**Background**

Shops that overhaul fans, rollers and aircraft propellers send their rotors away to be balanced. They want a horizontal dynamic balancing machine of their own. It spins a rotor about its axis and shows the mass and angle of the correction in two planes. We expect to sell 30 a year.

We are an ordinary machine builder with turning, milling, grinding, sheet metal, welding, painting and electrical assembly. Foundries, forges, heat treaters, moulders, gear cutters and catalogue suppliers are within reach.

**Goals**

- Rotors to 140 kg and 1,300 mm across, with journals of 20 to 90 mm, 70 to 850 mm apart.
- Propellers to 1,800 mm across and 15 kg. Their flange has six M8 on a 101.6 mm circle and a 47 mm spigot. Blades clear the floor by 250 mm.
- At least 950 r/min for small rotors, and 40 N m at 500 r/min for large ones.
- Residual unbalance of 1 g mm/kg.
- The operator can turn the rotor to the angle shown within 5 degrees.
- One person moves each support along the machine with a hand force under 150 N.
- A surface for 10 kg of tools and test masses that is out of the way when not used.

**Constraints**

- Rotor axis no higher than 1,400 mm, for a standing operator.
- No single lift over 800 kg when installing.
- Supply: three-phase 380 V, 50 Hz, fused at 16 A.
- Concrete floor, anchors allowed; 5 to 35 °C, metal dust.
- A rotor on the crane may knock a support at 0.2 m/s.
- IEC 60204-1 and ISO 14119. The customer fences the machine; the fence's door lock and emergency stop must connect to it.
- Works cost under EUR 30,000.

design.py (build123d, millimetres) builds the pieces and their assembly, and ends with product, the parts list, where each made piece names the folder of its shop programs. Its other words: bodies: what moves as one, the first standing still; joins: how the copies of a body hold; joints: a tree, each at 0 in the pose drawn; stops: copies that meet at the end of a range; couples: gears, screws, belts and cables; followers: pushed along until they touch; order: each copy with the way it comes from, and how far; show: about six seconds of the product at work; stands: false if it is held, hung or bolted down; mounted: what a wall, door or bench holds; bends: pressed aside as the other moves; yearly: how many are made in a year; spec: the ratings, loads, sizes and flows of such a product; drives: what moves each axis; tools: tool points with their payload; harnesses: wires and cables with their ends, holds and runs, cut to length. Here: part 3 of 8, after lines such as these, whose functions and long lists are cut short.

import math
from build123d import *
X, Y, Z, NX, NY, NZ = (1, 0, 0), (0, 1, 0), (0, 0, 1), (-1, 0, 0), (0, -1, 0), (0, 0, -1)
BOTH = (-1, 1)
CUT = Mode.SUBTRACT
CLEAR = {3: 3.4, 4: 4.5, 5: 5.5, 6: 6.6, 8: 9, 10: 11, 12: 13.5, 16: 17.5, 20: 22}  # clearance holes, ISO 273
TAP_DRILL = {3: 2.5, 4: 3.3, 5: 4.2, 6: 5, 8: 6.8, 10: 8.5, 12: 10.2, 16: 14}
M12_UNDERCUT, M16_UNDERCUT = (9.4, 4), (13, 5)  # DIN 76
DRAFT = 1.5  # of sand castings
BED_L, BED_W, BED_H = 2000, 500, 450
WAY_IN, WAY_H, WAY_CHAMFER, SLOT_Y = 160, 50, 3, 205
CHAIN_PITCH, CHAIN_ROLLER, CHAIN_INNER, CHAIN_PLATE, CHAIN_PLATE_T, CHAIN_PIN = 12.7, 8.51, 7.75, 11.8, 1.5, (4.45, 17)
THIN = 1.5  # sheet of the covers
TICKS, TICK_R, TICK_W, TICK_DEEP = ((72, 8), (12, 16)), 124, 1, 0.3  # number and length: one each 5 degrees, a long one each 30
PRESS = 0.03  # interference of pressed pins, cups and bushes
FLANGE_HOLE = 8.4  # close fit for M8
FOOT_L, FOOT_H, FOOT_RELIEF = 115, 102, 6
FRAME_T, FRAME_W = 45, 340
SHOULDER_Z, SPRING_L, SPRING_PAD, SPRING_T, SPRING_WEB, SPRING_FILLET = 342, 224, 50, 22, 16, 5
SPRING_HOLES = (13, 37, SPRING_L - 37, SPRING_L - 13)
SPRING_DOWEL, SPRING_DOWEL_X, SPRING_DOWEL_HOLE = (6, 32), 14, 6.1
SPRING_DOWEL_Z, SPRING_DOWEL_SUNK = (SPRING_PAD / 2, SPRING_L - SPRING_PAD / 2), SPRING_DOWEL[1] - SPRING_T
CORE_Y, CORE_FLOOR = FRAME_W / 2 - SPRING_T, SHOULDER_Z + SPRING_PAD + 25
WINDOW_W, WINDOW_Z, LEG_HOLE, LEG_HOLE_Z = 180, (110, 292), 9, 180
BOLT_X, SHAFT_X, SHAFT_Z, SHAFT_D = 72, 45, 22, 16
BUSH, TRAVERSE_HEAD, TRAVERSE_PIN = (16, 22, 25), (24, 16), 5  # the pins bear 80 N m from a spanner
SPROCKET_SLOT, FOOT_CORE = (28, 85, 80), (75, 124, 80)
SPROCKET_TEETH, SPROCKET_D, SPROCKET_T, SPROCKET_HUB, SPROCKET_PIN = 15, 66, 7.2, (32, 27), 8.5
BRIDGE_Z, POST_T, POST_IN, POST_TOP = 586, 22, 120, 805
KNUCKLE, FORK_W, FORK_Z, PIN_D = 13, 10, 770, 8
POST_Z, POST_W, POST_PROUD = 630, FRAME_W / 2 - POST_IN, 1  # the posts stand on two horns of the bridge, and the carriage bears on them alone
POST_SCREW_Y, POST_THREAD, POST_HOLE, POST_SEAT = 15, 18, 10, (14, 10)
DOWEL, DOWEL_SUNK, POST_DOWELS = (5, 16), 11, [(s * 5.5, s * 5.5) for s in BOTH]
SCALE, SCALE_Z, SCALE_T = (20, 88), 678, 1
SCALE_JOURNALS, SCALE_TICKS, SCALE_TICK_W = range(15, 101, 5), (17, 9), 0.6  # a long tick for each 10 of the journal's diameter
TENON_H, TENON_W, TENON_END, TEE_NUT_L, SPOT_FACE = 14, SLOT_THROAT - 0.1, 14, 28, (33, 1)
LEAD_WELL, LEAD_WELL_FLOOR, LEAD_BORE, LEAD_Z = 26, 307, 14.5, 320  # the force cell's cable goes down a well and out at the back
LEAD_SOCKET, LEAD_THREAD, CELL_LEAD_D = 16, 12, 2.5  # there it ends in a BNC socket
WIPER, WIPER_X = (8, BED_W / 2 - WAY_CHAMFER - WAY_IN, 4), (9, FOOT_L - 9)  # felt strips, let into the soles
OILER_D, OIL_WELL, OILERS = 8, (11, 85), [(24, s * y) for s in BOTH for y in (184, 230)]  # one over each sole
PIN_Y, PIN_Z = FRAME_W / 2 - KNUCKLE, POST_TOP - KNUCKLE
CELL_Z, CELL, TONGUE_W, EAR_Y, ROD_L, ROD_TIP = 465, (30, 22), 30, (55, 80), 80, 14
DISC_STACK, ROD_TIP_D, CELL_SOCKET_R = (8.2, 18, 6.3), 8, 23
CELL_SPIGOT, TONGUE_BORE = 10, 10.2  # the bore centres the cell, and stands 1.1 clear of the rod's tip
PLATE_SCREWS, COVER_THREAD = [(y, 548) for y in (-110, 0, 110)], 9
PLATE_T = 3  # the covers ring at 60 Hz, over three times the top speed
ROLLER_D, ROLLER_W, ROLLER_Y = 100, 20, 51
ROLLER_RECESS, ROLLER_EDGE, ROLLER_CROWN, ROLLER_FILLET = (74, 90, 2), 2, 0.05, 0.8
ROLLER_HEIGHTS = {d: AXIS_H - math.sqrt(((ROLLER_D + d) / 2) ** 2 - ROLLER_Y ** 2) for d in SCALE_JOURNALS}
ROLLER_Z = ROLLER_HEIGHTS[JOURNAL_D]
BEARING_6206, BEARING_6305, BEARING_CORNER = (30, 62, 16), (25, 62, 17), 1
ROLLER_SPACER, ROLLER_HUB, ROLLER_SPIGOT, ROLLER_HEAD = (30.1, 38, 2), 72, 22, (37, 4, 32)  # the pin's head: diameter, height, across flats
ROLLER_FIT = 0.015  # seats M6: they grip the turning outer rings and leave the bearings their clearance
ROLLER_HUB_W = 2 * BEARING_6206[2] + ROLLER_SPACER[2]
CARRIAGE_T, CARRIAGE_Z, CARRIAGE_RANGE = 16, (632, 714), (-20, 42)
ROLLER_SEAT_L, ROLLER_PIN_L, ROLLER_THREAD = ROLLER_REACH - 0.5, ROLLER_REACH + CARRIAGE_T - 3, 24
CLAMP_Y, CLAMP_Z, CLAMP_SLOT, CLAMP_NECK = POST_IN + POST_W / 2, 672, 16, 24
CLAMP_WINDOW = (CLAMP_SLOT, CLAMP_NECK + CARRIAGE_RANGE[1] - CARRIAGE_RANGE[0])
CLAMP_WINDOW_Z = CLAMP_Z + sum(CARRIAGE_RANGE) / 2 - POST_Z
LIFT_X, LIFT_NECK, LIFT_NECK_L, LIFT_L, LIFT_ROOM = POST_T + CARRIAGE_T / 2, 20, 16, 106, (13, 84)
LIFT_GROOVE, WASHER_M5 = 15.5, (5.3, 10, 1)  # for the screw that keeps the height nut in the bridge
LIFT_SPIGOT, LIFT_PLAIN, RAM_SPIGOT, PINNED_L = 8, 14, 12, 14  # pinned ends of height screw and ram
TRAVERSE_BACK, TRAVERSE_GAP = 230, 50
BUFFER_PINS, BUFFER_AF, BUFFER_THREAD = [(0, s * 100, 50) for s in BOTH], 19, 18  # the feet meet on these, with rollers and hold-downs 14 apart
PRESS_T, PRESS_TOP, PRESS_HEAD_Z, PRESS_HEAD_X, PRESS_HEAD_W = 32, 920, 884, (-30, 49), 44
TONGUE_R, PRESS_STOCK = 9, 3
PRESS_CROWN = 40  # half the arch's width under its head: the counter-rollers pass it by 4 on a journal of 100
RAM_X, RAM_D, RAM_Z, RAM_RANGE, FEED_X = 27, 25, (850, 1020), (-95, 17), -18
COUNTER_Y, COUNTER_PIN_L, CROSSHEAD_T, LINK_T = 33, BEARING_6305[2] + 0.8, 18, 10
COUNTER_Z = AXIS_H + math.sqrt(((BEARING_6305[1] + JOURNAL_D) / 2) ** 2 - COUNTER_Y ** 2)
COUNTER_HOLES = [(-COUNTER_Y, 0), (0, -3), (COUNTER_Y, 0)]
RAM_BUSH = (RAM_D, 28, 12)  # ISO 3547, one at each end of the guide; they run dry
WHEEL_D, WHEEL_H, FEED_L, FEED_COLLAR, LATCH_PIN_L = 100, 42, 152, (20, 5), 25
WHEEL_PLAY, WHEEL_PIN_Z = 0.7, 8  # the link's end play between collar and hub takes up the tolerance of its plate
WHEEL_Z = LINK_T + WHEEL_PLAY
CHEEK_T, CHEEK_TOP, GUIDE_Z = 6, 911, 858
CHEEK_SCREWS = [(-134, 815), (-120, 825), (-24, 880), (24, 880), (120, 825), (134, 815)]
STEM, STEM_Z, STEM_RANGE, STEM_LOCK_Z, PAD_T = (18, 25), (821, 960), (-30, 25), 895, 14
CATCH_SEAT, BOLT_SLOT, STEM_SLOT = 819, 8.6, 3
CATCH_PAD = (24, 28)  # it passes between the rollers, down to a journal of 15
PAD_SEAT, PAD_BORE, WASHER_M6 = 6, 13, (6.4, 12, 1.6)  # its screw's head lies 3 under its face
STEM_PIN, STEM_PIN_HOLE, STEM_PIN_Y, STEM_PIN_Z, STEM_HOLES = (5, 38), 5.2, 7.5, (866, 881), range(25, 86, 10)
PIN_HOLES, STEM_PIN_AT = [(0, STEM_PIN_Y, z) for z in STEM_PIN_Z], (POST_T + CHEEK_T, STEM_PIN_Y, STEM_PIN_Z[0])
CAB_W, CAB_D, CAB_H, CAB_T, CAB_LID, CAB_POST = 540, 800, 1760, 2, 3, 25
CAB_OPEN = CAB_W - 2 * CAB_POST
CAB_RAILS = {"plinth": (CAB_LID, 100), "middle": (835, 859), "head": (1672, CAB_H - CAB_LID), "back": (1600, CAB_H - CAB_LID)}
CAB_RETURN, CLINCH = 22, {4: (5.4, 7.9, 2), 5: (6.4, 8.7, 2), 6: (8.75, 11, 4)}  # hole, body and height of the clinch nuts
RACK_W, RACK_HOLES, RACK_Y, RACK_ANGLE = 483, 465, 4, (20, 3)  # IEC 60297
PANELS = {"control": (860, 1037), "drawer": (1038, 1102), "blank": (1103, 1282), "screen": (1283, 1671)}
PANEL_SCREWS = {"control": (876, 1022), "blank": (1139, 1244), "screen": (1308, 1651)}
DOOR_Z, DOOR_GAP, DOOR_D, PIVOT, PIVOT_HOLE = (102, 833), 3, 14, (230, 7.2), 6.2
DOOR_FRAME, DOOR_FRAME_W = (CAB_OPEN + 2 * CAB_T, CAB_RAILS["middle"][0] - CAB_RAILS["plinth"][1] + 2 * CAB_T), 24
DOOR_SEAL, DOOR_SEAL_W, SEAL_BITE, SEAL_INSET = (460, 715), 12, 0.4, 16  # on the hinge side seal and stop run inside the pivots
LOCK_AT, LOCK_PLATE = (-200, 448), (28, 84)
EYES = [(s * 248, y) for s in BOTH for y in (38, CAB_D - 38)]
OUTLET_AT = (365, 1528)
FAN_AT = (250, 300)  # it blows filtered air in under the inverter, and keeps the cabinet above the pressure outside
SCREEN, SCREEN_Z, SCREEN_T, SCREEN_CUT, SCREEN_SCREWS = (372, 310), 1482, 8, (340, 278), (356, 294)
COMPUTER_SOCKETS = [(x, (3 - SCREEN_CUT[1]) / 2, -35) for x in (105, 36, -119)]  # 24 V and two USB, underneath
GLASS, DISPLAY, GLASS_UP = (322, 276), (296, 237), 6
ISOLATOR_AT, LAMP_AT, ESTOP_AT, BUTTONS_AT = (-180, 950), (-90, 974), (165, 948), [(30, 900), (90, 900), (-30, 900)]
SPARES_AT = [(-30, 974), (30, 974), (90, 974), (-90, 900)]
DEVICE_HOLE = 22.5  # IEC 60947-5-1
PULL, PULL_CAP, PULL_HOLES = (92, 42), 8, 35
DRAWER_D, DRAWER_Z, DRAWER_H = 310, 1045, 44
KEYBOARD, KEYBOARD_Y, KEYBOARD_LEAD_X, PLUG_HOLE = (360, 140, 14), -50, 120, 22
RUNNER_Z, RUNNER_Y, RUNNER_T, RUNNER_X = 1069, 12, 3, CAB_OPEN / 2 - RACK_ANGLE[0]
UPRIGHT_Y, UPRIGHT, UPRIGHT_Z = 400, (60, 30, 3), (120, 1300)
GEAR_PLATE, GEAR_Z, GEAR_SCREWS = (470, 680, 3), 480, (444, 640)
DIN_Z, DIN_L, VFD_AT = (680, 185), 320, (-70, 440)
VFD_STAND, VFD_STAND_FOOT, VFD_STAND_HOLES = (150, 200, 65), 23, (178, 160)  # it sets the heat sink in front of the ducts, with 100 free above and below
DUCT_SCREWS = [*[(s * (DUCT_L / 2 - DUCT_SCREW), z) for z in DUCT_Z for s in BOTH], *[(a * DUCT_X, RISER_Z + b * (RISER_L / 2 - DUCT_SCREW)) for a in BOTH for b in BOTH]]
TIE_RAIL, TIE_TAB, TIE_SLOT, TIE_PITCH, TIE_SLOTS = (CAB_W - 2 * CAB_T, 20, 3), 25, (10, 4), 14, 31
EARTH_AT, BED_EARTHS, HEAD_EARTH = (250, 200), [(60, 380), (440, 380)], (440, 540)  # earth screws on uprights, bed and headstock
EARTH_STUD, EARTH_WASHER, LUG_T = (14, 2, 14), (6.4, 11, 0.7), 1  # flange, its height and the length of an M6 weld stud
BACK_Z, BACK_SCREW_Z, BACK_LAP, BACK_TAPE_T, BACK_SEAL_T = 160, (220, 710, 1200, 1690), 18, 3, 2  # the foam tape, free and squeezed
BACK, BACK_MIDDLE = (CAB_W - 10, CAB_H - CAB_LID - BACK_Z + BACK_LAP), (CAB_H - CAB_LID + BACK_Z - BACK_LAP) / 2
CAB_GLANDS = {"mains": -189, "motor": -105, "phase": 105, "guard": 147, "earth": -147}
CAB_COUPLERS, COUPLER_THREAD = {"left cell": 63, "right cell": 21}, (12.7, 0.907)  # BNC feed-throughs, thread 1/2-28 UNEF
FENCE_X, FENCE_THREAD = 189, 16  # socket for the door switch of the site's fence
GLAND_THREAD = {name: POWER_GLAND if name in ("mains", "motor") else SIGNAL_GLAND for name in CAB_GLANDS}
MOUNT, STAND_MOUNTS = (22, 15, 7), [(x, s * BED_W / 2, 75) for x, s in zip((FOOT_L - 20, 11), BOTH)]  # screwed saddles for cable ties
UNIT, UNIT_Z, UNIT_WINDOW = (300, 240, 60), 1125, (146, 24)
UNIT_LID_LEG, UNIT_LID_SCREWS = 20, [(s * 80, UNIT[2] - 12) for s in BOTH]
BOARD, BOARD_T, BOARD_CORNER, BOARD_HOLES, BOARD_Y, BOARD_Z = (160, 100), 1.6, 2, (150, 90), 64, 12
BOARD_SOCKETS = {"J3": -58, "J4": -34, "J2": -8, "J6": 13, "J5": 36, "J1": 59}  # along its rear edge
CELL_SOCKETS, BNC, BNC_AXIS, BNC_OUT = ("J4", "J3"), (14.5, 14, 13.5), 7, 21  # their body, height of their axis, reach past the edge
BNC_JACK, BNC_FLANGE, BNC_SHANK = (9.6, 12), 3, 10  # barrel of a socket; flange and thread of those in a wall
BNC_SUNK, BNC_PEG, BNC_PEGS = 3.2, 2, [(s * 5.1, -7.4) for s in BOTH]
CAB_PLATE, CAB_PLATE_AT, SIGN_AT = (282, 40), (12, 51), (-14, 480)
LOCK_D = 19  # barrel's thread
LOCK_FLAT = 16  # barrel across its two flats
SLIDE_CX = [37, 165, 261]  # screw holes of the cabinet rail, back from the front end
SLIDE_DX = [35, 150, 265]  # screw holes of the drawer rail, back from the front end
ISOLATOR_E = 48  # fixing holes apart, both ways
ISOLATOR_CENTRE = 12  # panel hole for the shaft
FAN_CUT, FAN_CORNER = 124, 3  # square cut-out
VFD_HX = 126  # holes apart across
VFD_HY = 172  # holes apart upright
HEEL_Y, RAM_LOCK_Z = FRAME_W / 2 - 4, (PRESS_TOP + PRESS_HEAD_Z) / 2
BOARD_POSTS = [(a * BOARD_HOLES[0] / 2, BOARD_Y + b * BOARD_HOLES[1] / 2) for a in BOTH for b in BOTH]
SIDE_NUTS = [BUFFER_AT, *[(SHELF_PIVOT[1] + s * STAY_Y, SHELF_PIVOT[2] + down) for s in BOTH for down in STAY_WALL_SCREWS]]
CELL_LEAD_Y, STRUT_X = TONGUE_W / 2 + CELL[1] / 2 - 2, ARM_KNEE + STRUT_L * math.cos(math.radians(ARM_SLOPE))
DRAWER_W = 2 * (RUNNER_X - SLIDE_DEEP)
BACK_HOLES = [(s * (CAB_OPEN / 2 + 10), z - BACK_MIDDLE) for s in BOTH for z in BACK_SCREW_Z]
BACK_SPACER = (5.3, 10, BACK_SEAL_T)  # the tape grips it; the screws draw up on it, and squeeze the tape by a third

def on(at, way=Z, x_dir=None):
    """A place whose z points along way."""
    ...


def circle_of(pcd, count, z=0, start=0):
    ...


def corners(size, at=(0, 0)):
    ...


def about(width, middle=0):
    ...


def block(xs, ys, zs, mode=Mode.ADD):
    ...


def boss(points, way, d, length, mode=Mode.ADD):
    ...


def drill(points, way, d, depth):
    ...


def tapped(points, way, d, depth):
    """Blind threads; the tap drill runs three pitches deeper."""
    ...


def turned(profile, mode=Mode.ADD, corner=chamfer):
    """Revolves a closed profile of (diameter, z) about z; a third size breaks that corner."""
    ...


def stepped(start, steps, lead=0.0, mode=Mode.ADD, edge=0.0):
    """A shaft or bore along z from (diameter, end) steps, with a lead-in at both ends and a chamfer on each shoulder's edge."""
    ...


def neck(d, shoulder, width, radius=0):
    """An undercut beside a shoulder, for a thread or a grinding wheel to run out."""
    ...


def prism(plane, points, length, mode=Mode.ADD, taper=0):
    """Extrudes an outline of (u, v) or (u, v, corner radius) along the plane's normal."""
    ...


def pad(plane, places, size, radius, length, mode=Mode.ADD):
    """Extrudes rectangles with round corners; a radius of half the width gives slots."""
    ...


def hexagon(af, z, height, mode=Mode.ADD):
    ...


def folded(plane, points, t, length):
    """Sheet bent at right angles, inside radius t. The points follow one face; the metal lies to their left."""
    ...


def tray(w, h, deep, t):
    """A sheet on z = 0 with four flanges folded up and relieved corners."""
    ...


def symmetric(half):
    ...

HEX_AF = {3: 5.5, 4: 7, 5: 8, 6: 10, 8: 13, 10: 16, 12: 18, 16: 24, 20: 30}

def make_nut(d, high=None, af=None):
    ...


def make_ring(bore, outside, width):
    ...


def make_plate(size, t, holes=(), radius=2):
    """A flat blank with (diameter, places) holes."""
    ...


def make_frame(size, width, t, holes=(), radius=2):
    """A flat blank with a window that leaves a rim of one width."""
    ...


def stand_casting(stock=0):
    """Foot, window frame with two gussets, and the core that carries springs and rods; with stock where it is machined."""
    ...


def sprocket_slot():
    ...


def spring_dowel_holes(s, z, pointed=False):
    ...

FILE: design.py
def pedestal_stand(back):
    """The two stands face each other, so their backs lie on opposite sides of the casting."""
    with BuildPart() as stand:
        add(stand_casting())
        prism(Plane.XY, sprocket_slot(), SPROCKET_SLOT[2], CUT)
        block(about(TEE_NUT_L + 0.4, BOLT_X), about(BED_W), (-TENON_H, 0), CUT)  # the tenons take the T-nuts along
        for s in BOTH:
            drill([(SHAFT_X, s * BED_W / 2, SHAFT_Z)], (0, -s, 0), BUSH[1], BUSH[2])
            tapped([(FRAME_T / 2, s * CORE_Y, SHOULDER_Z + z) for z in SPRING_HOLES[:2]], (0, -s, 0), 10, 24)
            spring_dowel_holes(s, SPRING_DOWEL_Z[0])
        drill([(FRAME_T / 2, -CORE_Y, CELL_Z)], Y, 12, 2 * CORE_Y)
        drill([(FRAME_T / 2, CELL_LEAD_Y, LEAD_WELL_FLOOR)], Z, LEAD_WELL, CELL_Z - LEAD_WELL_FLOOR)
        for d, depth in ((LEAD_SOCKET, LEAD_THREAD), (LEAD_BORE, FRAME_W / 2 - back * CELL_LEAD_Y)):
            drill([(FRAME_T / 2, back * FRAME_W / 2, LEAD_Z)], (0, -back, 0), d, depth)
        drill([(FRAME_T / 2, back * FRAME_W / 2, LEG_HOLE_Z)], (0, -back, 0), LEG_HOLE, FRAME_W / 2)
        tapped([STAND_MOUNTS[BOTH.index(back)]], (0, -back, 0), 4, 8)
        drill([(BOLT_X, s * SLOT_Y, 0) for s in BOTH], Z, CLEAR[16], FOOT_H)
        drill([(BOLT_X, s * SLOT_Y, FOOT_H) for s in BOTH], NZ, *SPOT_FACE)
        drill([(SHAFT_X, -BED_W / 2, SHAFT_Z)], Y, SHAFT_D + 2, BED_W)
        for d, depth in (OIL_WELL, (OILER_D, FOOT_H)):
            drill([(x, y, 0) for x, y in OILERS], Z, d, depth)
        with Locations(*[(x, y, OIL_WELL[1]) for x, y in OILERS]):  # the drill's point
            Cone(OIL_WELL[0] / 2, OILER_D / 2, 0.3 * (OIL_WELL[0] - OILER_D), align=(Align.CENTER, Align.CENTER, Align.MIN), mode=CUT)
        for x in WIPER_X:
            block(about(WIPER[0], x), about(BED_W), (0, WIPER[2]), CUT)
    return stand.part


def make_pedestal_stand():
    return pedestal_stand(-1)


def make_right_pedestal_stand():
    with BuildPart() as stand:
        add(pedestal_stand(1))
        drill(BUFFER_PINS, X, 12, FOOT_L / 2)
    return stand.part


def make_buffer_pin():
    with BuildPart() as pin:
        stepped(-TRAVERSE_GAP, [(BUFFER_AF + 3, 0), (12, BUFFER_THREAD)], 1.5)
        neck(M12_UNDERCUT[0], 0, M12_UNDERCUT[1])
        hexagon(BUFFER_AF, -TRAVERSE_GAP, TRAVERSE_GAP + BUFFER_THREAD, Mode.INTERSECT)
    return pin.part


def make_oiler():
    with BuildPart() as oiler:  # DIN 3410 F
        turned([(OILER_D - 2, -9), (OILER_D + PRESS, -9, 0.5), (OILER_D + PRESS, 0), (OILER_D + 2, 0), (OILER_D + 2, 1, 0.4), (3.5, 1), (3.5, 0), (OILER_D - 2, 0)])
        with Locations((0, 0, -1)):
            Sphere(2.25)
    return oiler.part


def make_traverse_shaft():
    with BuildPart() as shaft:
        stepped(-BED_W, [(SHAFT_D - 0.04, TRAVERSE_HEAD[1])], 1)
        drill([(-SHAFT_D, 0, SPROCKET_PIN - BED_W / 2 - 0.5)], X, TRAVERSE_PIN, 2 * SHAFT_D)
        drill([(0, -SHAFT_D, TRAVERSE_HEAD[1] / 2)], Y, TRAVERSE_PIN, 2 * SHAFT_D)
    return shaft.part


def make_traverse_head():
    af, long = TRAVERSE_HEAD
    with BuildPart() as head:
        turned([(SHAFT_D, 0), (af + 4, 0), (af + 4, long, 1.5), (SHAFT_D, long)])
        hexagon(af, 0, long, Mode.INTERSECT)
        drill([(0, -af, long / 2)], Y, TRAVERSE_PIN, 2 * af)
    return head.part


def make_sprocket():
    pitch_r, seat, flank = CHAIN_PITCH / 2 / math.sin(math.pi / SPROCKET_TEETH), CHAIN_ROLLER / 2 + 0.15, math.radians(24)
    start = (pitch_r - seat * math.sin(flank), seat * math.cos(flank))
    tip = (start[0] + 6 * math.cos(flank), start[1] + 6 * math.sin(flank))
    hub, long = SPROCKET_HUB
    with BuildSketch() as gap:
        with BuildLine():
            ThreePointArc(start, (pitch_r - seat, 0), (start[0], -start[1]))
            Polyline((start[0], -start[1]), (tip[0], -tip[1]), tip, start)
        make_face()
    with BuildPart() as sprocket:  # for chain 08B
        stepped(-long / 2, [(hub, -SPROCKET_T / 2), (SPROCKET_D, SPROCKET_T / 2), (hub, long / 2)], 0.5, edge=1.3)
        with BuildSketch():
            with PolarLocations(0, SPROCKET_TEETH, 90):
                add(gap.sketch)
        extrude(amount=SPROCKET_T, both=True, mode=CUT)
        drill([(0, 0, -long / 2)], Z, SHAFT_D, long)
        drill([(-hub / 2, 0, SPROCKET_PIN)], X, TRAVERSE_PIN, hub)
    return sprocket.part


def make_spring_plate():
    waist = SPRING_T - SPRING_WEB
    with BuildPart() as spring:  # stands on y = 0; its outer face is at z = SPRING_T
        prism(Plane.YZ.offset(1 - FRAME_T / 2), [(0, 0), (SPRING_PAD, 0), (SPRING_PAD, waist, SPRING_FILLET), (SPRING_L - SPRING_PAD, waist, SPRING_FILLET),
                                               (SPRING_L - SPRING_PAD, 0), (SPRING_L, 0), (SPRING_L, SPRING_T), (0, SPRING_T)], FRAME_T - 2)
        with Locations(*[(0, y, SPRING_T) for y in SPRING_HOLES]):
            CounterBoreHole(CLEAR[10] / 2, 9, 10)
        drill([(s * SPRING_DOWEL_X, y, 0) for y in SPRING_DOWEL_Z for s in BOTH], Z, SPRING_DOWEL_HOLE, SPRING_T)
    return spring.part


def bridge_outline():
    seat, edge = SHOULDER_Z + SPRING_L, FRAME_W / 2
    under = seat - SPRING_PAD
    return symmetric([(TONGUE_W / 2, CELL_Z - 20), (TONGUE_W / 2, under, 11), (CORE_Y, under), (CORE_Y, seat), (edge, seat), (edge, POST_Z),
                      (POST_IN, POST_Z), (POST_IN, BRIDGE_Z, 11)])


def make_bridge():
    with BuildPart() as bridge:
        prism(Plane.YZ, bridge_outline(), FRAME_T)
        block((POST_T - POST_PROUD, FRAME_T), about(FRAME_W), (BRIDGE_Z, POST_Z), CUT)
        with Locations(*[(POST_T / 2, s * CLAMP_Y, POST_Z) for s in BOTH]):
            drill([(0, s * POST_SCREW_Y, 0) for s in BOTH], NZ, POST_HOLE, POST_Z - SHOULDER_Z)
            drill([(x, y, 0) for x, y in POST_DOWELS], NZ, DOWEL[0], DOWEL_SUNK)
        drill([(POST_T / 2, s * (CLAMP_Y + POST_SCREW_Y), SHOULDER_Z + SPRING_L) for s in BOTH], Z, *POST_SEAT)
        drill([(LIFT_X, 0, BRIDGE_Z)], NZ, LIFT_NECK, LIFT_NECK_L + 1)
        drill([(LIFT_X, 0, BRIDGE_Z)], NZ, *LIFT_ROOM)
        drill([(LIFT_X, 0, BRIDGE_Z - LIFT_NECK_L / 2)], X, 5, FRAME_T)
        drill([(0, y, z) for y, z in PLATE_SCREWS], X, TAP_DRILL[5], FRAME_T)
        for x, way in ((0, X), (FRAME_T, NX)):
            drill([(x, y, z) for y, z in PLATE_SCREWS], way, 5, COVER_THREAD)
        drill([(FRAME_T / 2, -TONGUE_W / 2, CELL_Z)], Y, TONGUE_BORE, TONGUE_W)
        for s in BOTH:
            tapped([(FRAME_T / 2, s * CORE_Y, SHOULDER_Z + z) for z in SPRING_HOLES[2:]], (0, -s, 0), 10, 24)
            spring_dowel_holes(s, SPRING_DOWEL_Z[1], pointed=True)
    return bridge.part


def make_post():
    edge, top = POST_W / 2, POST_TOP - POST_Z
    with BuildPart() as post:
        prism(Plane.YZ.offset(-POST_T / 2), [(-edge, 0), (edge, 0), (edge, top, KNUCKLE), (-edge, top)], POST_T)
        pad(Plane.YZ.offset(-POST_T / 2), [(0, CLAMP_WINDOW_Z)], CLAMP_WINDOW, CLAMP_SLOT, POST_T, CUT)
        block(about(FORK_W), about(POST_W), (FORK_Z - POST_Z, top), CUT)
        drill([(-POST_T / 2, edge - KNUCKLE, top - KNUCKLE)], X, PIN_D, POST_T)
        tapped([(0, s * POST_SCREW_Y, 0) for s in BOTH], Z, 8, POST_THREAD)
        drill([(x, y, 0) for x, y in POST_DOWELS], Z, DOWEL[0], DOWEL[1] - DOWEL_SUNK + 1)
    return post.part


def scale_ticks():
    """Height and length of each tick: where the carriage's line stands for a journal's diameter."""
    return [(CLAMP_Z + z - ROLLER_Z - SCALE_Z, SCALE_TICKS[d % 10 > 0]) for d, z in ROLLER_HEIGHTS.items()]


def make_journal_scale():
    with BuildPart() as strip:
        add(make_plate(SCALE, SCALE_T, radius=1))
        for y, length in scale_ticks():
            block(about(length), about(SCALE_TICK_W, y), (SCALE_T - TICK_DEEP, SCALE_T), CUT)
    return strip.part


def make_force_cell():
    with BuildPart() as cell:  # it turns on its plain spigot until its socket points down, and is then held by the preload
        stepped(-10, [(CELL_SPIGOT, 0), (CELL[0], CELL[1] - 3), (14, CELL[1])])
        boss([(0, 0, CELL[1] / 2 - 2)], X, 8, CELL_SOCKET_R)
        drill([(CELL_SOCKET_R, 0, CELL[1] / 2 - 2)], NX, 4.6, 4)
    return cell.part


def make_preload_rod():
    with BuildPart() as rod:
        stepped(0, [(ROD_TIP_D, ROD_TIP), (12, ROD_L)], 1, edge=1)
        hexagon(8, ROD_L, 8)
    return rod.part


def make_disc_stack():
    return make_ring(*DISC_STACK)  # three nested pairs, face to face, drawn as one ring at their fitted length


def make_pedestal_cover():
    middle = SHOULDER_Z + 1 + (SPRING_L + 2) / 2
    return make_plate((FRAME_W, SPRING_L + 2), PLATE_T, [(CLEAR[5], [(y, z - middle) for y, z in PLATE_SCREWS])])


def make_carriage(marked=BOTH):
    low, high = (z - CLAMP_Z for z in CARRIAGE_Z)
    with BuildPart() as carriage:
        prism(Plane.YZ, symmetric([(FRAME_W / 2, low, 3), (FRAME_W / 2, high - 8, 3), (95, high - 8, 8), (80, high + 2), (28, high + 2), (0, high - 30, 8)]), CARRIAGE_T)
        drill([(0, s * ROLLER_Y, ROLLER_Z - CLAMP_Z) for s in BOTH], X, ROLLER_SPIGOT, CARRIAGE_T)
        drill([(0, s * CLAMP_Y, 0) for s in BOTH], X, 10.5, CARRIAGE_T)
        drill([(CARRIAGE_T / 2, 0, low)], Z, LIFT_SPIGOT, PINNED_L + 4)
        drill([(0, 0, low + PINNED_L / 2)], X, 3, CARRIAGE_T)
        for s in marked:  # the line that is read against the scale
            block((0, CARRIAGE_T), (s * FRAME_W / 2, s * (FRAME_W / 2 - TICK_DEEP)), about(SCALE_TICK_W), CUT)
    return carriage.part


def make_roller():
    (_, outer, wide), (small, large, deep), (side, other) = BEARING_6206, ROLLER_RECESS, about(ROLLER_W, ROLLER_HUB_W / 2)
    seat, hub, rim = (outer - ROLLER_FIT) / 2, ROLLER_HUB / 2, ROLLER_D / 2
    face = [(rim - ROLLER_CROWN, side + ROLLER_EDGE), (rim - 1, side), (hub + 1, side), (hub, side - 1), (hub, 0.5), (hub - 0.5, 0),
            (seat + 0.5, 0), (seat, 0.5), (seat, wide), (outer / 2 - 2.5, wide)]
    with BuildPart() as roller:
        with BuildSketch(Plane.XZ) as half:
            with BuildLine():
                sides = Polyline(face + [(r, ROLLER_HUB_W - z) for r, z in face[::-1]])
                ThreePointArc(sides @ 1, (rim, ROLLER_HUB_W / 2), sides @ 0)
            make_face()
            for z in (wide, ROLLER_HUB_W - wide):
                fillet(half.vertices().sort_by_distance((seat, z, 0))[0], ROLLER_FILLET)
        revolve(axis=Axis.Z)
        for z, s in ((side, 1), (other, -1)):
            turned([(small, z - s), (small, z + s * deep, deep), (large, z + s * deep, deep), (large, z - s)], CUT, fillet)
    return roller.part


def make_roller_pin():
    head, high, flats = ROLLER_HEAD
    with BuildPart() as pin:  # its nut clamps inner rings and spacers against the carriage
        stepped(-high, [(head, 0), (BEARING_6206[0] - 0.02, ROLLER_SEAT_L), (ROLLER_SPIGOT - 0.02, ROLLER_PIN_L), (16, ROLLER_PIN_L + ROLLER_THREAD)], 1, edge=0.5)
        neck(M16_UNDERCUT[0], ROLLER_PIN_L, M16_UNDERCUT[1])
        for s in BOTH:  # flats for a spanner
            block(about(head), (s * flats / 2, s * head / 2), (-high, -1), CUT)
    return pin.part


def make_roller_spacer():
    return make_ring(*ROLLER_SPACER)


def make_clamp_nut():
    with BuildPart() as nut:
        pad(Plane.XY.offset(-5), [(0, 0)], (28, 30), 3, 5)
        pad(Plane.XY, [(0, 0)], (CLAMP_SLOT - 0.1, CLAMP_NECK), CLAMP_SLOT, POST_T - 4)
        drill([(0, 0, -5)], Z, 10, 2 * POST_T)
    return nut.part


def make_height_screw():
    with BuildPart() as screw:
        stepped(-LIFT_L, [(12, 0), (LIFT_SPIGOT - 0.1, PINNED_L)], 1)
        drill([(-LIFT_SPIGOT, 0, PINNED_L / 2)], X, 3, 2 * LIFT_SPIGOT)
    return screw.part


def make_height_nut():
    journal, (low, high) = LIFT_NECK - 0.1, about(5.2, -LIFT_NECK_L / 2)
    with BuildPart() as nut:
        turned([(12, -LIFT_NECK_L), (journal, -LIFT_NECK_L, 0.5), (journal, low), (LIFT_GROOVE, low), (LIFT_GROOVE, high), (journal, high),
                (journal, 0), (38, 0, 0.5), (38, 10, 1), (12, 10)])
        for way in (X, NX, Y, NY):  # for a tommy bar
            drill([(11 * way[0], 11 * way[1], 5)], way, 5, 10)
    return nut.part


def make_hinge_pin():
    with BuildPart() as pin:
        stepped(-2, [(12, 0), (PIN_D - 0.05, POST_T + 3)], 0.5)
        neck(6, POST_T + 0.1, 0.75)  # for an E-clip, DIN 6799
    return pin.part


def tongue_outline(s, stock=0):
    y, r = s * PIN_Y, TONGUE_R + stock
    return [(y - r, POST_TOP + 2), (y - r, PIN_Z - r, r - 0.5), (y + r, PIN_Z - r, r - 0.5), (y + r, POST_TOP + 2)]


def hinge_tongue(s):
    """Hangs from an arm into the fork of a post."""
    prism(Plane.YZ.offset((POST_T - FORK_W) / 2 + 0.1), tongue_outline(s), FORK_W - 0.2)
    drill([(0, s * PIN_Y, PIN_Z)], X, PIN_D, POST_T)


def press_casting():
    """The arm as cast, parted in its middle plane, with stock on its top and round its feet."""
    heel, toe, sole = HEEL_Y + PRESS_STOCK, PIN_Y - TONGUE_R - PRESS_STOCK, POST_TOP - PRESS_STOCK
    low, (back, front), half = PIN_Z - TONGUE_R - PRESS_STOCK, PRESS_HEAD_X, PRESS_HEAD_W / 2
    arch = symmetric([(PRESS_CROWN, PRESS_HEAD_Z, 10), (115, sole), (toe, sole, 3), (toe, low, 8), (heel, low, 8), (heel, POST_TOP + 2), (50, PRESS_TOP, 10)])
    head = symmetric([(half, PRESS_HEAD_Z - 1, 5), (half, PRESS_TOP + PRESS_STOCK + 2, 4)])
    with BuildPart() as casting:
        for way, reach in ((X, front - POST_T / 2), (NX, POST_T / 2 - back)):
            parting = Plane(on((POST_T / 2, 0, 0), way, (0, way[0], 0)))
            prism(parting, arch, PRESS_T / 2, taper=DRAFT)
            prism(parting, head, reach, taper=DRAFT)
        ends = casting.faces().filter_by(Axis.X).sort_by(Axis.X)
        fillet(ends[0].edges() + ends[-1].edges(), 2.5)
        flanks = casting.faces().filter_by(Axis.X).filter_by_position(Axis.X, back + 1, front - 1)
        fillet(flanks.edges().filter_by(Axis.Z).filter_by_position(Axis.Y, -half, half), 3)
    return casting.part


def make_press_arm():
    with BuildPart() as arm:
        add(press_casting())
        block(about(4 * PRESS_T), about(2 * HEEL_Y), (POST_TOP, PRESS_TOP), Mode.INTERSECT)
        for s in BOTH:
            hinge_tongue(s)
        drill([(RAM_X, 0, PRESS_TOP)], NZ, RAM_BUSH[1], PRESS_TOP - PRESS_HEAD_Z + 1)
        drill([(FEED_X, 0, PRESS_TOP)], NZ, 12, PRESS_TOP - PRESS_HEAD_Z + 1)
        drill([(RAM_X, 0, RAM_LOCK_Z)], X, 6, RAM_D)
    return arm.part


def make_ram():
    length = RAM_Z[1] - RAM_Z[0]
    with BuildPart() as ram:
        stepped(-PINNED_L, [(RAM_SPIGOT - 0.03, 0), (RAM_D - 0.05, length)], 0.8, edge=0.8)
        drill([(-RAM_D, 0, -PINNED_L / 2)], X, 3, 2 * RAM_D)
        tapped([(0, 0, length)], NZ, 8, 16)
    return ram.part


def make_crosshead():
    top = RAM_Z[0] - COUNTER_Z
    with BuildPart() as head:
        prism(Plane.YZ, symmetric([(COUNTER_Y + 16, -15, 6), (COUNTER_Y + 16, 12), (COUNTER_Y - 2, top)]), CROSSHEAD_T)
        drill([(0, y, z) for y, z in COUNTER_HOLES], X, 12, CROSSHEAD_T)
        drill([(CROSSHEAD_T / 2, 0, top)], NZ, RAM_SPIGOT, PINNED_L + 2)
        drill([(CROSSHEAD_T / 2, 0, top)], NZ, RAM_SPIGOT - 0.2, PINNED_L + 4)
        drill([(0, 0, top - PINNED_L / 2)], X, 3, CROSSHEAD_T)
    return head.part


def make_counter_pin():
    bore, _, wide = BEARING_6305
    with BuildPart() as pin:
        stepped(-4, [(35, 0), (bore - 0.02, COUNTER_PIN_L), (12, wide + CROSSHEAD_T)], 1, edge=0.3)
        neck(M12_UNDERCUT[0], COUNTER_PIN_L, M12_UNDERCUT[1])
        hexagon(30, -4, 4 + wide + CROSSHEAD_T, Mode.INTERSECT)
    return pin.part


def make_ram_link():
    span = RAM_X - FEED_X
    return make_plate((span + 26, 26), LINK_T, [(FLANGE_HOLE, [(span / 2, 0)]), (10, [(-span / 2, 0)])], 13)


def make_feed_screw():
    with BuildPart() as screw:
        stepped(-FEED_L, [(12, -FEED_COLLAR[1]), (FEED_COLLAR[0], 0), (9.95, LINK_T + 20)], 1, edge=0.5)
        neck(M12_UNDERCUT[0], -FEED_COLLAR[1], -M12_UNDERCUT[1])
        drill([(0, -6, WHEEL_Z + WHEEL_PIN_Z)], Y, 3, 12)
    return screw.part


def make_handwheel():
    with BuildPart() as wheel:
        turned([(10, 0), (24, 0), (26, 13), (WHEEL_D - 12, WHEEL_H - 12), (WHEEL_D - 16, WHEEL_H - 5), (28, 21), (10, 21)])
        with Locations((0, 0, WHEEL_H - 7)):
            Torus(WHEEL_D / 2 - 7, 7)
        with Locations((WHEEL_D / 2 - 9, 0, WHEEL_H - 6)):
            Cone(6, 8.5, 54, align=(Align.CENTER, Align.CENTER, Align.MIN))
        fillet(wheel.edges().sort_by(Axis.Z)[-1], 4)
        drill([(0, -15, WHEEL_PIN_Z)], Y, 3, 30)
    return wheel.part


def make_ram_lock():
    with BuildPart() as lever:
        stepped(0, [(6, 12), (10, 16), (14, 32)], 0.6)
        prism(Plane.XZ.offset(-4), [(0, 22), (56, 30, 2), (56, 36, 2), (0, 31)], 8)
    return lever.part


def make_latch_pin():
    with BuildPart() as pin:
        stepped(-LATCH_PIN_L, [(PIN_D - 0.05, 0), (12, 14), (24, 26)], 1)
    return pin.part

def make_catch_cheek():
    with BuildPart() as cheek:
        prism(Plane.YZ, symmetric([(0, GUIDE_Z - 8), (26, GUIDE_Z - 8, 5), (48, GUIDE_Z + 8, 8), (118, POST_TOP + 1), (HEEL_Y, POST_TOP + 1), (HEEL_Y, POST_TOP + 7),
            (28, CHEEK_TOP, 10)]), CHEEK_T)
        drill([(0, y, z) for y, z in CHEEK_SCREWS], X, CLEAR[5], CHEEK_T)
        drill([(0, 0, STEM_LOCK_Z)], X, 6, CHEEK_T)
        drill(PIN_HOLES, X, STEM_PIN_HOLE, CHEEK_T)
    return cheek.part


def cheek_block(s):
    """Spaces the cheeks at one end of the catch arm."""
    outline = [(122, POST_TOP), (HEEL_Y, POST_TOP), (HEEL_Y, CATCH_SEAT), (144, CATCH_SEAT, 8), (120, POST_TOP + 32), (106, POST_TOP + 16)]
    prism(Plane.YZ, [(s * y, *rest) for y, *rest in outline], POST_T)
    drill([(0, y, z) for y, z in CHEEK_SCREWS], X, 5, POST_T)


def make_catch_hinge_block():
    with BuildPart() as part:
        cheek_block(1)
        hinge_tongue(1)
    return part.part


def make_catch_foot_block():
    with BuildPart() as part:
        cheek_block(-1)
        pad(Plane.XY.offset(POST_TOP), [(POST_T / 2, -PIN_Y - 10)], (BOLT_SLOT, 29), BOLT_SLOT, CATCH_SEAT - POST_TOP, CUT)
    return part.part


def make_catch_guide():
    with BuildPart() as guide:
        block((0, POST_T), about(62), (GUIDE_Z, CHEEK_TOP - 3))
        block((POST_T - STEM[0], POST_T), about(STEM[1]), (GUIDE_Z, CHEEK_TOP), CUT)
        drill([(0, y, z) for y, z in CHEEK_SCREWS], X, 5, POST_T)
        drill(PIN_HOLES, X, STEM_PIN_HOLE, POST_T)
    return guide.part


def make_catch_stem():
    with BuildPart() as stem:
        block(about(STEM[0] - 0.2), about(STEM[1] - 0.2), (0, STEM_Z[1] - STEM_Z[0]))
        middle, travel = STEM_LOCK_Z - STEM_Z[0] - sum(STEM_RANGE) / 2, STEM_RANGE[1] - STEM_RANGE[0]
        pad(Plane.YZ.offset(STEM[0] / 2 - STEM_SLOT), [(0, middle)], (6.2, 6 + travel), 6, STEM_SLOT, CUT)  # its ends stop on the clamping screw
        drill([(-STEM[0] / 2, STEM_PIN_Y, z) for z in STEM_HOLES], X, STEM_PIN_HOLE, STEM[0])
        tapped([(0, 0, 0)], Z, 6, 12)
    return stem.part


def make_catch_pad():
    with BuildPart() as part:
        pad(Plane.XY, [(0, 0)], CATCH_PAD, 3, PAD_T)
        with Locations((0, 0, PAD_T)):
            CounterBoreHole(CLEAR[6] / 2, PAD_BORE / 2, PAD_T - PAD_SEAT)
    return part.part


def make_stem_pin():
    d, length = STEM_PIN
    with BuildPart() as pin:
        stepped(-length, [(d - 0.05, 0), (8, 5), (12, 8)], 0.6)
    return pin.part


def make_swing_bolt():
    with BuildPart() as bolt:  # DIN 444
        boss([(-4.5, 0, 0)], X, 18, 9)
        boss([(0, 0, 0)], Z, 8, 40)
        drill([(-5, 0, 0)], X, PIN_D + 0.1, 10)
    return bolt.part


def make_star_knob():
    with BuildPart() as knob:  # DIN 6336
        turned([(0, 16), (8, 16), (8, 0), (15, 0), (15, 11), (32, 14), (32, 19), (26, 22), (0, 22)])
        drill(circle_of(36, 7), Z, 9, 22)
    return knob.part


# ---------------------------------------------------------------- cabinet

def cabinet_side():
    inner, outer = CAB_OPEN / 2, CAB_W / 2
    folded(Plane.XY.offset(CAB_LID), [(inner, CAB_RETURN), (inner, 0), (outer, 0), (outer, CAB_D), (inner, CAB_D)], CAB_T, CAB_H - 2 * CAB_LID)
    drill([(inner + 10, CAB_D, z) for z in BACK_SCREW_Z], NY, CLINCH[5][0], CAB_T)


def vent_opening(at):
    pad(Plane.YZ.offset(CAB_W / 2 - CAB_T), [at], (FAN_CUT, FAN_CUT), FAN_CORNER, CAB_T, CUT)


def make_cabinet_right():
    with BuildPart() as side:
        cabinet_side()
        vent_opening(FAN_AT)
        drill([(CAB_W / 2, y, z) for y, z in SIDE_NUTS], NX, CLINCH[5][0], CAB_T)
    return side.part


def make_cabinet_left():
    with BuildPart() as side:
        cabinet_side()
        vent_opening(OUTLET_AT)
        mirror(about=Plane.YZ, mode=Mode.REPLACE)
    return side.part


def make_cabinet_floor():
    return make_plate((CAB_W, CAB_D), CAB_LID, [(CLEAR[12], corners((CAB_W - 120, CAB_D - 160)))], 2 * CAB_T)


def make_cabinet_roof():
    return make_plate((CAB_W, CAB_D), CAB_LID, [(CLEAR[12], [(x, y - CAB_D / 2) for x, y in EYES])], 2 * CAB_T)


def front_rail(name, pivot_way=None):
    low, high = CAB_RAILS[name]
    with BuildPart() as rail:  # its y runs down
        tray(CAB_OPEN, high - low, CAB_RETURN, CAB_T)
        if pivot_way:
            drill([(PIVOT[0], 0, PIVOT[1])], pivot_way, 5, high - low)
    return rail.part


def make_plinth_rail():
    return front_rail("plinth", NY)


def make_middle_rail():
    return front_rail("middle", Y)


def make_head_rail():
    return front_rail("head")


def make_back_rail():
    low, high = CAB_RAILS["back"]
    return make_plate((CAB_OPEN, high - low), CAB_T, radius=0)


def make_gland_rail():
    entries = [(FENCE_THREAD, FENCE_X), *((GLAND_THREAD[name], x) for name, x in CAB_GLANDS.items()), *((COUPLER_THREAD[0], x) for x in CAB_COUPLERS.values())]
    return make_plate((CAB_OPEN, BACK_Z - CAB_LID), CAB_T, [(d + 0.5, [(-x, 0)]) for d, x in entries], 0)


def make_fence_socket():
    with BuildPart() as socket:  # M12, A-coded, IEC 61076-2-101
        stepped(-10, [(FENCE_THREAD, 0), (14, 14)], 0.5)
        hexagon(FENCE_THREAD + 4, 0, 4)
        turned([(8, 5), (12, 5), (12, 14), (8, 14)], CUT)
        drill([*circle_of(2.2, 3, 14), *circle_of(5.8, 9, 14)], NZ, 0.8, 8)
    return socket.part


def make_back_panel():
    return make_plate(BACK, CAB_T, [(CLEAR[5], BACK_HOLES)])


def make_back_seal():
    return make_frame(BACK, BACK_LAP, BACK_TAPE_T, [(BACK_SPACER[1] - 0.4, BACK_HOLES)])


def make_earth_stud():
    flange, high, length = EARTH_STUD
    with BuildPart() as stud:  # the top of its flange is masked from the paint
        turned([(0, 0), (flange, 0), (flange, high), (6, high), (6, length, 0.6), (0, length)])
    return stud.part


def make_earth_nut():
    with BuildPart() as nut:  # DIN 6923
        turned([(6, 0), (14, 0), (14, 1.1), (HEX_AF[6] - 0.5, 2), (6, 2)])
        add(make_nut(6, 6))
    return nut.part


def angle_bar(s, across, deep, t, zs):
    """An upright angle with its heel on the z axis; one leg points to the cabinet's middle."""
    prism(Plane.XY.offset(zs[0]), [(0, 0), (-s * across, 0), (-s * across, t), (-s * t, t), (-s * t, deep), (0, deep)], zs[1] - zs[0])


def rack_angle(s):
    leg, t = RACK_ANGLE
    with BuildPart() as angle:
        angle_bar(s, leg, leg, t, (CAB_RAILS["middle"][1], CAB_RAILS["head"][0]))
        drill([(s * (RACK_HOLES - CAB_OPEN) / 2, 0, z) for zs in PANEL_SCREWS.values() for z in zs], Y, CLINCH[5][0], t)
    return angle.part


def make_rack_angle_left():
    return rack_angle(-1)


def make_rack_angle_right():
    return rack_angle(1)


def upright(s):
    with BuildPart() as angle:
        angle_bar(s, *UPRIGHT, UPRIGHT_Z)
        for d, places in ((6, [(s * EARTH_AT[0], EARTH_AT[1])]), (CLINCH[6][0], corners(GEAR_SCREWS, (0, GEAR_Z)))):
            drill([(x - s * (CAB_W / 2 - CAB_T), 0, z) for x, z in places if x * s > 0], Y, d, UPRIGHT[2])
    return angle.part


def make_upright_left():
    return upright(-1)


def make_upright_right():
    return upright(1)


def make_slide_bearer():
    start = RACK_Y + RACK_ANGLE[1]
    return make_plate((UPRIGHT_Y - start, 40), RUNNER_T, [(4, [(RUNNER_Y + x - (start + UPRIGHT_Y) / 2, 0) for x in SLIDE_CX[::2]])], 0)


def make_door_stop():
    wide, high = (side - 2 * DOOR_FRAME_W for side in DOOR_FRAME)
    with BuildPart() as stop:
        add(make_plate(DOOR_FRAME, CAB_T))
        pad(Plane.XY, [(-SEAL_INSET / 2, 0)], (wide - SEAL_INSET, high), 2, CAB_T, CUT)
    return stop.part


def make_door_seal():
    return make_frame(DOOR_SEAL, DOOR_SEAL_W, CAB_RETURN - CAB_T + SEAL_BITE, radius=DOOR_SEAL_W)  # a section 28 high, drawn squeezed by 29 %


def rack_panel(name):
    """Drawn about the cabinet's middle line, at its height above the floor."""
    low, high = PANELS[name]
    pad(Plane.XY, [(0, (low + high) / 2)], (RACK_W, high - low), 2, CAB_T)
    drill([(s * RACK_HOLES / 2, z, 0) for s in BOTH for z in PANEL_SCREWS.get(name, [RUNNER_Z])], Z, 6, CAB_T)


def make_screen_panel():
    with BuildPart() as panel:
        rack_panel("screen")
        pad(Plane.XY, [(0, SCREEN_Z)], SCREEN_CUT, 2, CAB_T, CUT)
        drill([(x, z, 0) for x, z in corners(SCREEN_SCREWS, (0, SCREEN_Z))], Z, CLEAR[4], CAB_T)
    return panel.part


def make_blank_panel():
    with BuildPart() as panel:
        rack_panel("blank")
    return panel.part


def make_drawer_front():
    with BuildPart() as panel:
        rack_panel("drawer")
        drill([(s * PULL_HOLES, RUNNER_Z, 0) for s in BOTH], Z, CLEAR[4], CAB_T)
    return panel.part


def make_control_panel():
    with BuildPart() as panel:
        rack_panel("control")
        drill([(x, z, 0) for x, z in (LAMP_AT, ESTOP_AT, *BUTTONS_AT, *SPARES_AT)], Z, DEVICE_HOLE, CAB_T)
        pad(Plane.XY, [(x, z + DEVICE_HOLE / 2) for x, z in BUTTONS_AT], (3.2, 3.2), 0.3, CAB_T, CUT)
        drill([(*ISOLATOR_AT, 0)], Z, ISOLATOR_CENTRE, CAB_T)
        drill([(x, z, 0) for x, z in corners((ISOLATOR_E,) * 2, ISOLATOR_AT)], Z, CLEAR[4], CAB_T)
    return panel.part


def make_door():
    high, middle = DOOR_Z[1] - DOOR_Z[0], sum(DOOR_Z) / 2
    with BuildPart() as door:  # its y runs down
        tray(CAB_OPEN - 2 * DOOR_GAP, high, DOOR_D, CAB_T)
        drill([(PIVOT[0], -high / 2, PIVOT[1])], Y, PIVOT_HOLE, high)
        with BuildSketch():
            with Locations((LOCK_AT[0], middle - LOCK_AT[1])):
                Circle(LOCK_D / 2 + 0.1)
                Rectangle(2 * LOCK_D, LOCK_FLAT + 0.2, mode=Mode.INTERSECT)
        extrude(amount=CAB_T, mode=CUT)
    return door.part


def make_lock_plate():
    return make_plate(LOCK_PLATE, 2, [(LOCK_D + 0.4, [(0, -10)])], 8)


def make_pivot_screw():
    with BuildPart() as screw:
        stepped(-8, [(5, 0), (6, 4.4), (8, 8)])
        hexagon(3, 5.5, 3, CUT)
    return screw.part


def make_pivot_nut():
    with BuildPart() as nut:  # its chamfer clears the rail's bend
        turned([(5, 0), (6.4, 0), (9.3, 0.8), (9.3, 4.7), (5, 4.7)])
        hexagon(HEX_AF[5], 0, 4.7, Mode.INTERSECT)
    return nut.part


def make_warning_sign():
    with BuildPart() as sign:
        prism(Plane.XY, [(x, y, 4) for x, y, _ in circle_of(88, 3, start=90)], 0.5)
    return sign.part


def make_cabinet_plate():
    return make_plate(CAB_PLATE, THIN)


def make_drawer():
    with BuildPart() as drawer:
        tray(DRAWER_W, DRAWER_D, DRAWER_H, CAB_T)
        drill([(-DRAWER_W / 2, RUNNER_Y + x - RACK_Y - DRAWER_D / 2, RUNNER_Z - DRAWER_Z) for x in SLIDE_DX[::2]], X, 4, DRAWER_W)
        drill([(s * PULL_HOLES, -DRAWER_D / 2, RUNNER_Z - DRAWER_Z) for s in BOTH], Y, CLEAR[4], CAB_T)
        drill([(KEYBOARD_LEAD_X, DRAWER_D / 2, DRAWER_H / 2)], NY, PLUG_HOLE, CAB_T)
        drill([(0, DRAWER_D / 2, z) for z in about(TIE_PITCH, DRAWER_H / 2)], NY, 5, CAB_T)  # for a cable tie
    return drawer.part


def make_grommet(hole, t, length):
    with BuildPart() as grommet:
        turned([(hole - 3, 1.5), (hole + 3, 1.5), (hole + 3, 0), (hole, 0), (hole, -t), (hole + 0.8, -t), (hole - 1, -length), (hole - 3, -length)])
    return grommet.part


def make_pull():
    with BuildPart() as pull:
        prism(Plane.YZ.offset(-PULL[0] / 2), symmetric([(PULL[1] / 2, 0), (PULL[1] / 2, 13, 3), (6, 13), (6, 11), (16, 11), (16, 6)]), PULL[0])
        drill([(s * PULL_HOLES, 0, 0) for s in BOTH], Z, 4, 5)
    return pull.part


def make_keyboard():
    with BuildPart() as keyboard:
        pad(Plane.XY, [(0, 0)], KEYBOARD[:2], 6, KEYBOARD[2])
        with Locations((0, 0, KEYBOARD[2] + 2)):
            with GridLocations(19, 19, 17, 6):
                Box(16, 16, 4)
    return keyboard.part


def make_computer():
    with BuildPart() as computer:
        pad(Plane.XY, [(0, 0)], SCREEN, 5, SCREEN_T)
        block(about(SCREEN_CUT[0] - 3), about(SCREEN_CUT[1] - 3), (-58, 0))
        pad(Plane.XY.offset(SCREEN_T - 3), [(0, GLASS_UP)], GLASS, 2, 3, CUT)
        drill([(x, y, 0) for x, y in corners(SCREEN_SCREWS)], Z, 4, SCREEN_T - 1)
        for x, y, z in COMPUTER_SOCKETS:
            block(about(12.5, x), (y, y + 12), about(5.1, z), CUT)
    return computer.part


def make_display_frame():
    with BuildPart() as frame:
        pad(Plane.XY, [(0, GLASS_UP)], GLASS, 2, 2)
        block(about(DISPLAY[0] + 2.4), about(DISPLAY[1] + 2.4), (0, 2), CUT)
    return frame.part


def make_blanking_plug():
    with BuildPart() as plug:
        turned([(0, 1.5), (26, 1.5), (28, 0), (22.3, 0), (22.3, -CAB_T), (23.3, -CAB_T), (21.5, -8), (19.5, -8), (19.5, 0), (0, 0)])
    return plug.part


def make_unit_chassis():
    with BuildPart() as chassis:
        tray(*UNIT, CAB_T)
        drill([(x, y, 0) for x, y in BOARD_POSTS], Z, 4.2, CAB_T)
        pad(Plane.XZ.offset(-UNIT[1] / 2), [(0, BOARD_Z + 9)], UNIT_WINDOW, 3, CAB_T, CUT)
        drill([(-UNIT[0] / 2, y, z) for y, z in UNIT_LID_SCREWS], X, CLEAR[4], UNIT[0])
    return chassis.part


def make_unit_lid():
    edge, long, top = UNIT[0] / 2 - CAB_T, UNIT[1] - 2 * CAB_T - 1, UNIT[2]
    with BuildPart() as lid:  # screens the charge amplifiers; its seats in the chassis are masked from the paint
        folded(Plane.XZ.offset(-long / 2), symmetric([(edge, top - UNIT_LID_LEG), (edge, top)]), CAB_T, long)
        drill([(-edge, y, z) for y, z in UNIT_LID_SCREWS], X, 4, 2 * edge)
    return lid.part


def make_measuring_board():
    pegs = [(BOARD_SOCKETS[reference] + x, BOARD[1] / 2 + y) for reference in CELL_SOCKETS for x, y in BNC_PEGS]
    return make_plate(BOARD, BOARD_T, [(3.2, corners(BOARD_HOLES)), (BNC_PEG, pegs)], BOARD_CORNER)


def bnc_jack():
    """The barrel that takes a BNC plug, IEC 61169-8."""
    d, length = BNC_JACK
    with BuildPart() as jack:
        boss([(0, 0, 0)], Z, d, length)
        boss([(-5.5, 0, length - 4)], X, 2, 11)  # bayonet pins
        drill([(0, 0, length)], NZ, 8.3, 8.4)
        boss([(0, 0, 0)], Z, 4.7, length - BNC_SUNK)  # insulator round the contact
        drill([(0, 0, length)], NZ, 1.35, 8.4)
    return jack.part


def make_bnc_socket():
    shank = BNC_OUT - BNC_JACK[1]
    with BuildPart() as socket:  # stands on the board with its shoulder at the edge
        block(about(BNC[0]), (-BNC[1], 0), (0, BNC[2]))
        boss([(0, 0, BNC_AXIS)], Y, COUPLER_THREAD[0], shank)
        boss([(x, y, 0) for x, y in BNC_PEGS], NZ, BNC_PEG - 0.2, BOARD_T + 1.5)
        with Locations(on((0, shank, BNC_AXIS), Y)):
            add(bnc_jack())
    return socket.part


def make_wall_socket(d, both_sides=False):
    with BuildPart() as socket:  # its screen is insulated from the wall
        boss([(0, 0, 0)], NZ, d, BNC_SHANK)
        hexagon(round(d) + 3, 0, BNC_FLANGE)
        with Locations(on((0, 0, BNC_FLANGE)), *[on((0, 0, -BNC_SHANK), NZ)] * both_sides):
            add(bnc_jack())
    return socket.part


def make_gear_plate():
    rails = [(s * (DIN_L / 2 - 15), z) for z in DIN_Z for s in BOTH]
    holes = [(CLEAR[6], corners(GEAR_SCREWS, (0, GEAR_Z))), (5, rails + corners(VFD_STAND_HOLES, VFD_AT)), (4, DUCT_SCREWS)]
    return make_plate(GEAR_PLATE[:2], GEAR_PLATE[2], [(d, [(x, z - GEAR_Z) for x, z in places]) for d, places in holes], 4)


def make_inverter_stand():
    (wide, long, high), t = VFD_STAND, GEAR_PLATE[2]
    with BuildPart() as stand:
        folded(Plane.XZ.offset(-long / 2), symmetric([(-wide / 2 - VFD_STAND_FOOT, 0), (t - wide / 2, 0), (t - wide / 2, high - t)]), t, long)
        drill([(x, y, 0) for x, y in corners(VFD_STAND_HOLES)], Z, CLEAR[5], t)
        drill([(x, y, high) for x, y in corners((VFD_HX, VFD_HY))], NZ, 4, t)
    return stand.part


def make_din_rail():
    with BuildPart() as rail:  # EN 60715, 35 x 7.5
        prism(Plane.YZ.offset(-DIN_L / 2), symmetric([(13.5, 0), (13.5, 6.5), (17.5, 6.5), (17.5, 7.5), (12.5, 7.5), (12.5, 1)]), DIN_L)
        drill([(s * (DIN_L / 2 - 15), 0, 0) for s in BOTH], Z, CLEAR[5], 1)
    return rail.part


def mouth_level(shoulder):
    """Height of a rail device's terminals above the gear plate."""
    return 0.3 * shoulder + 16
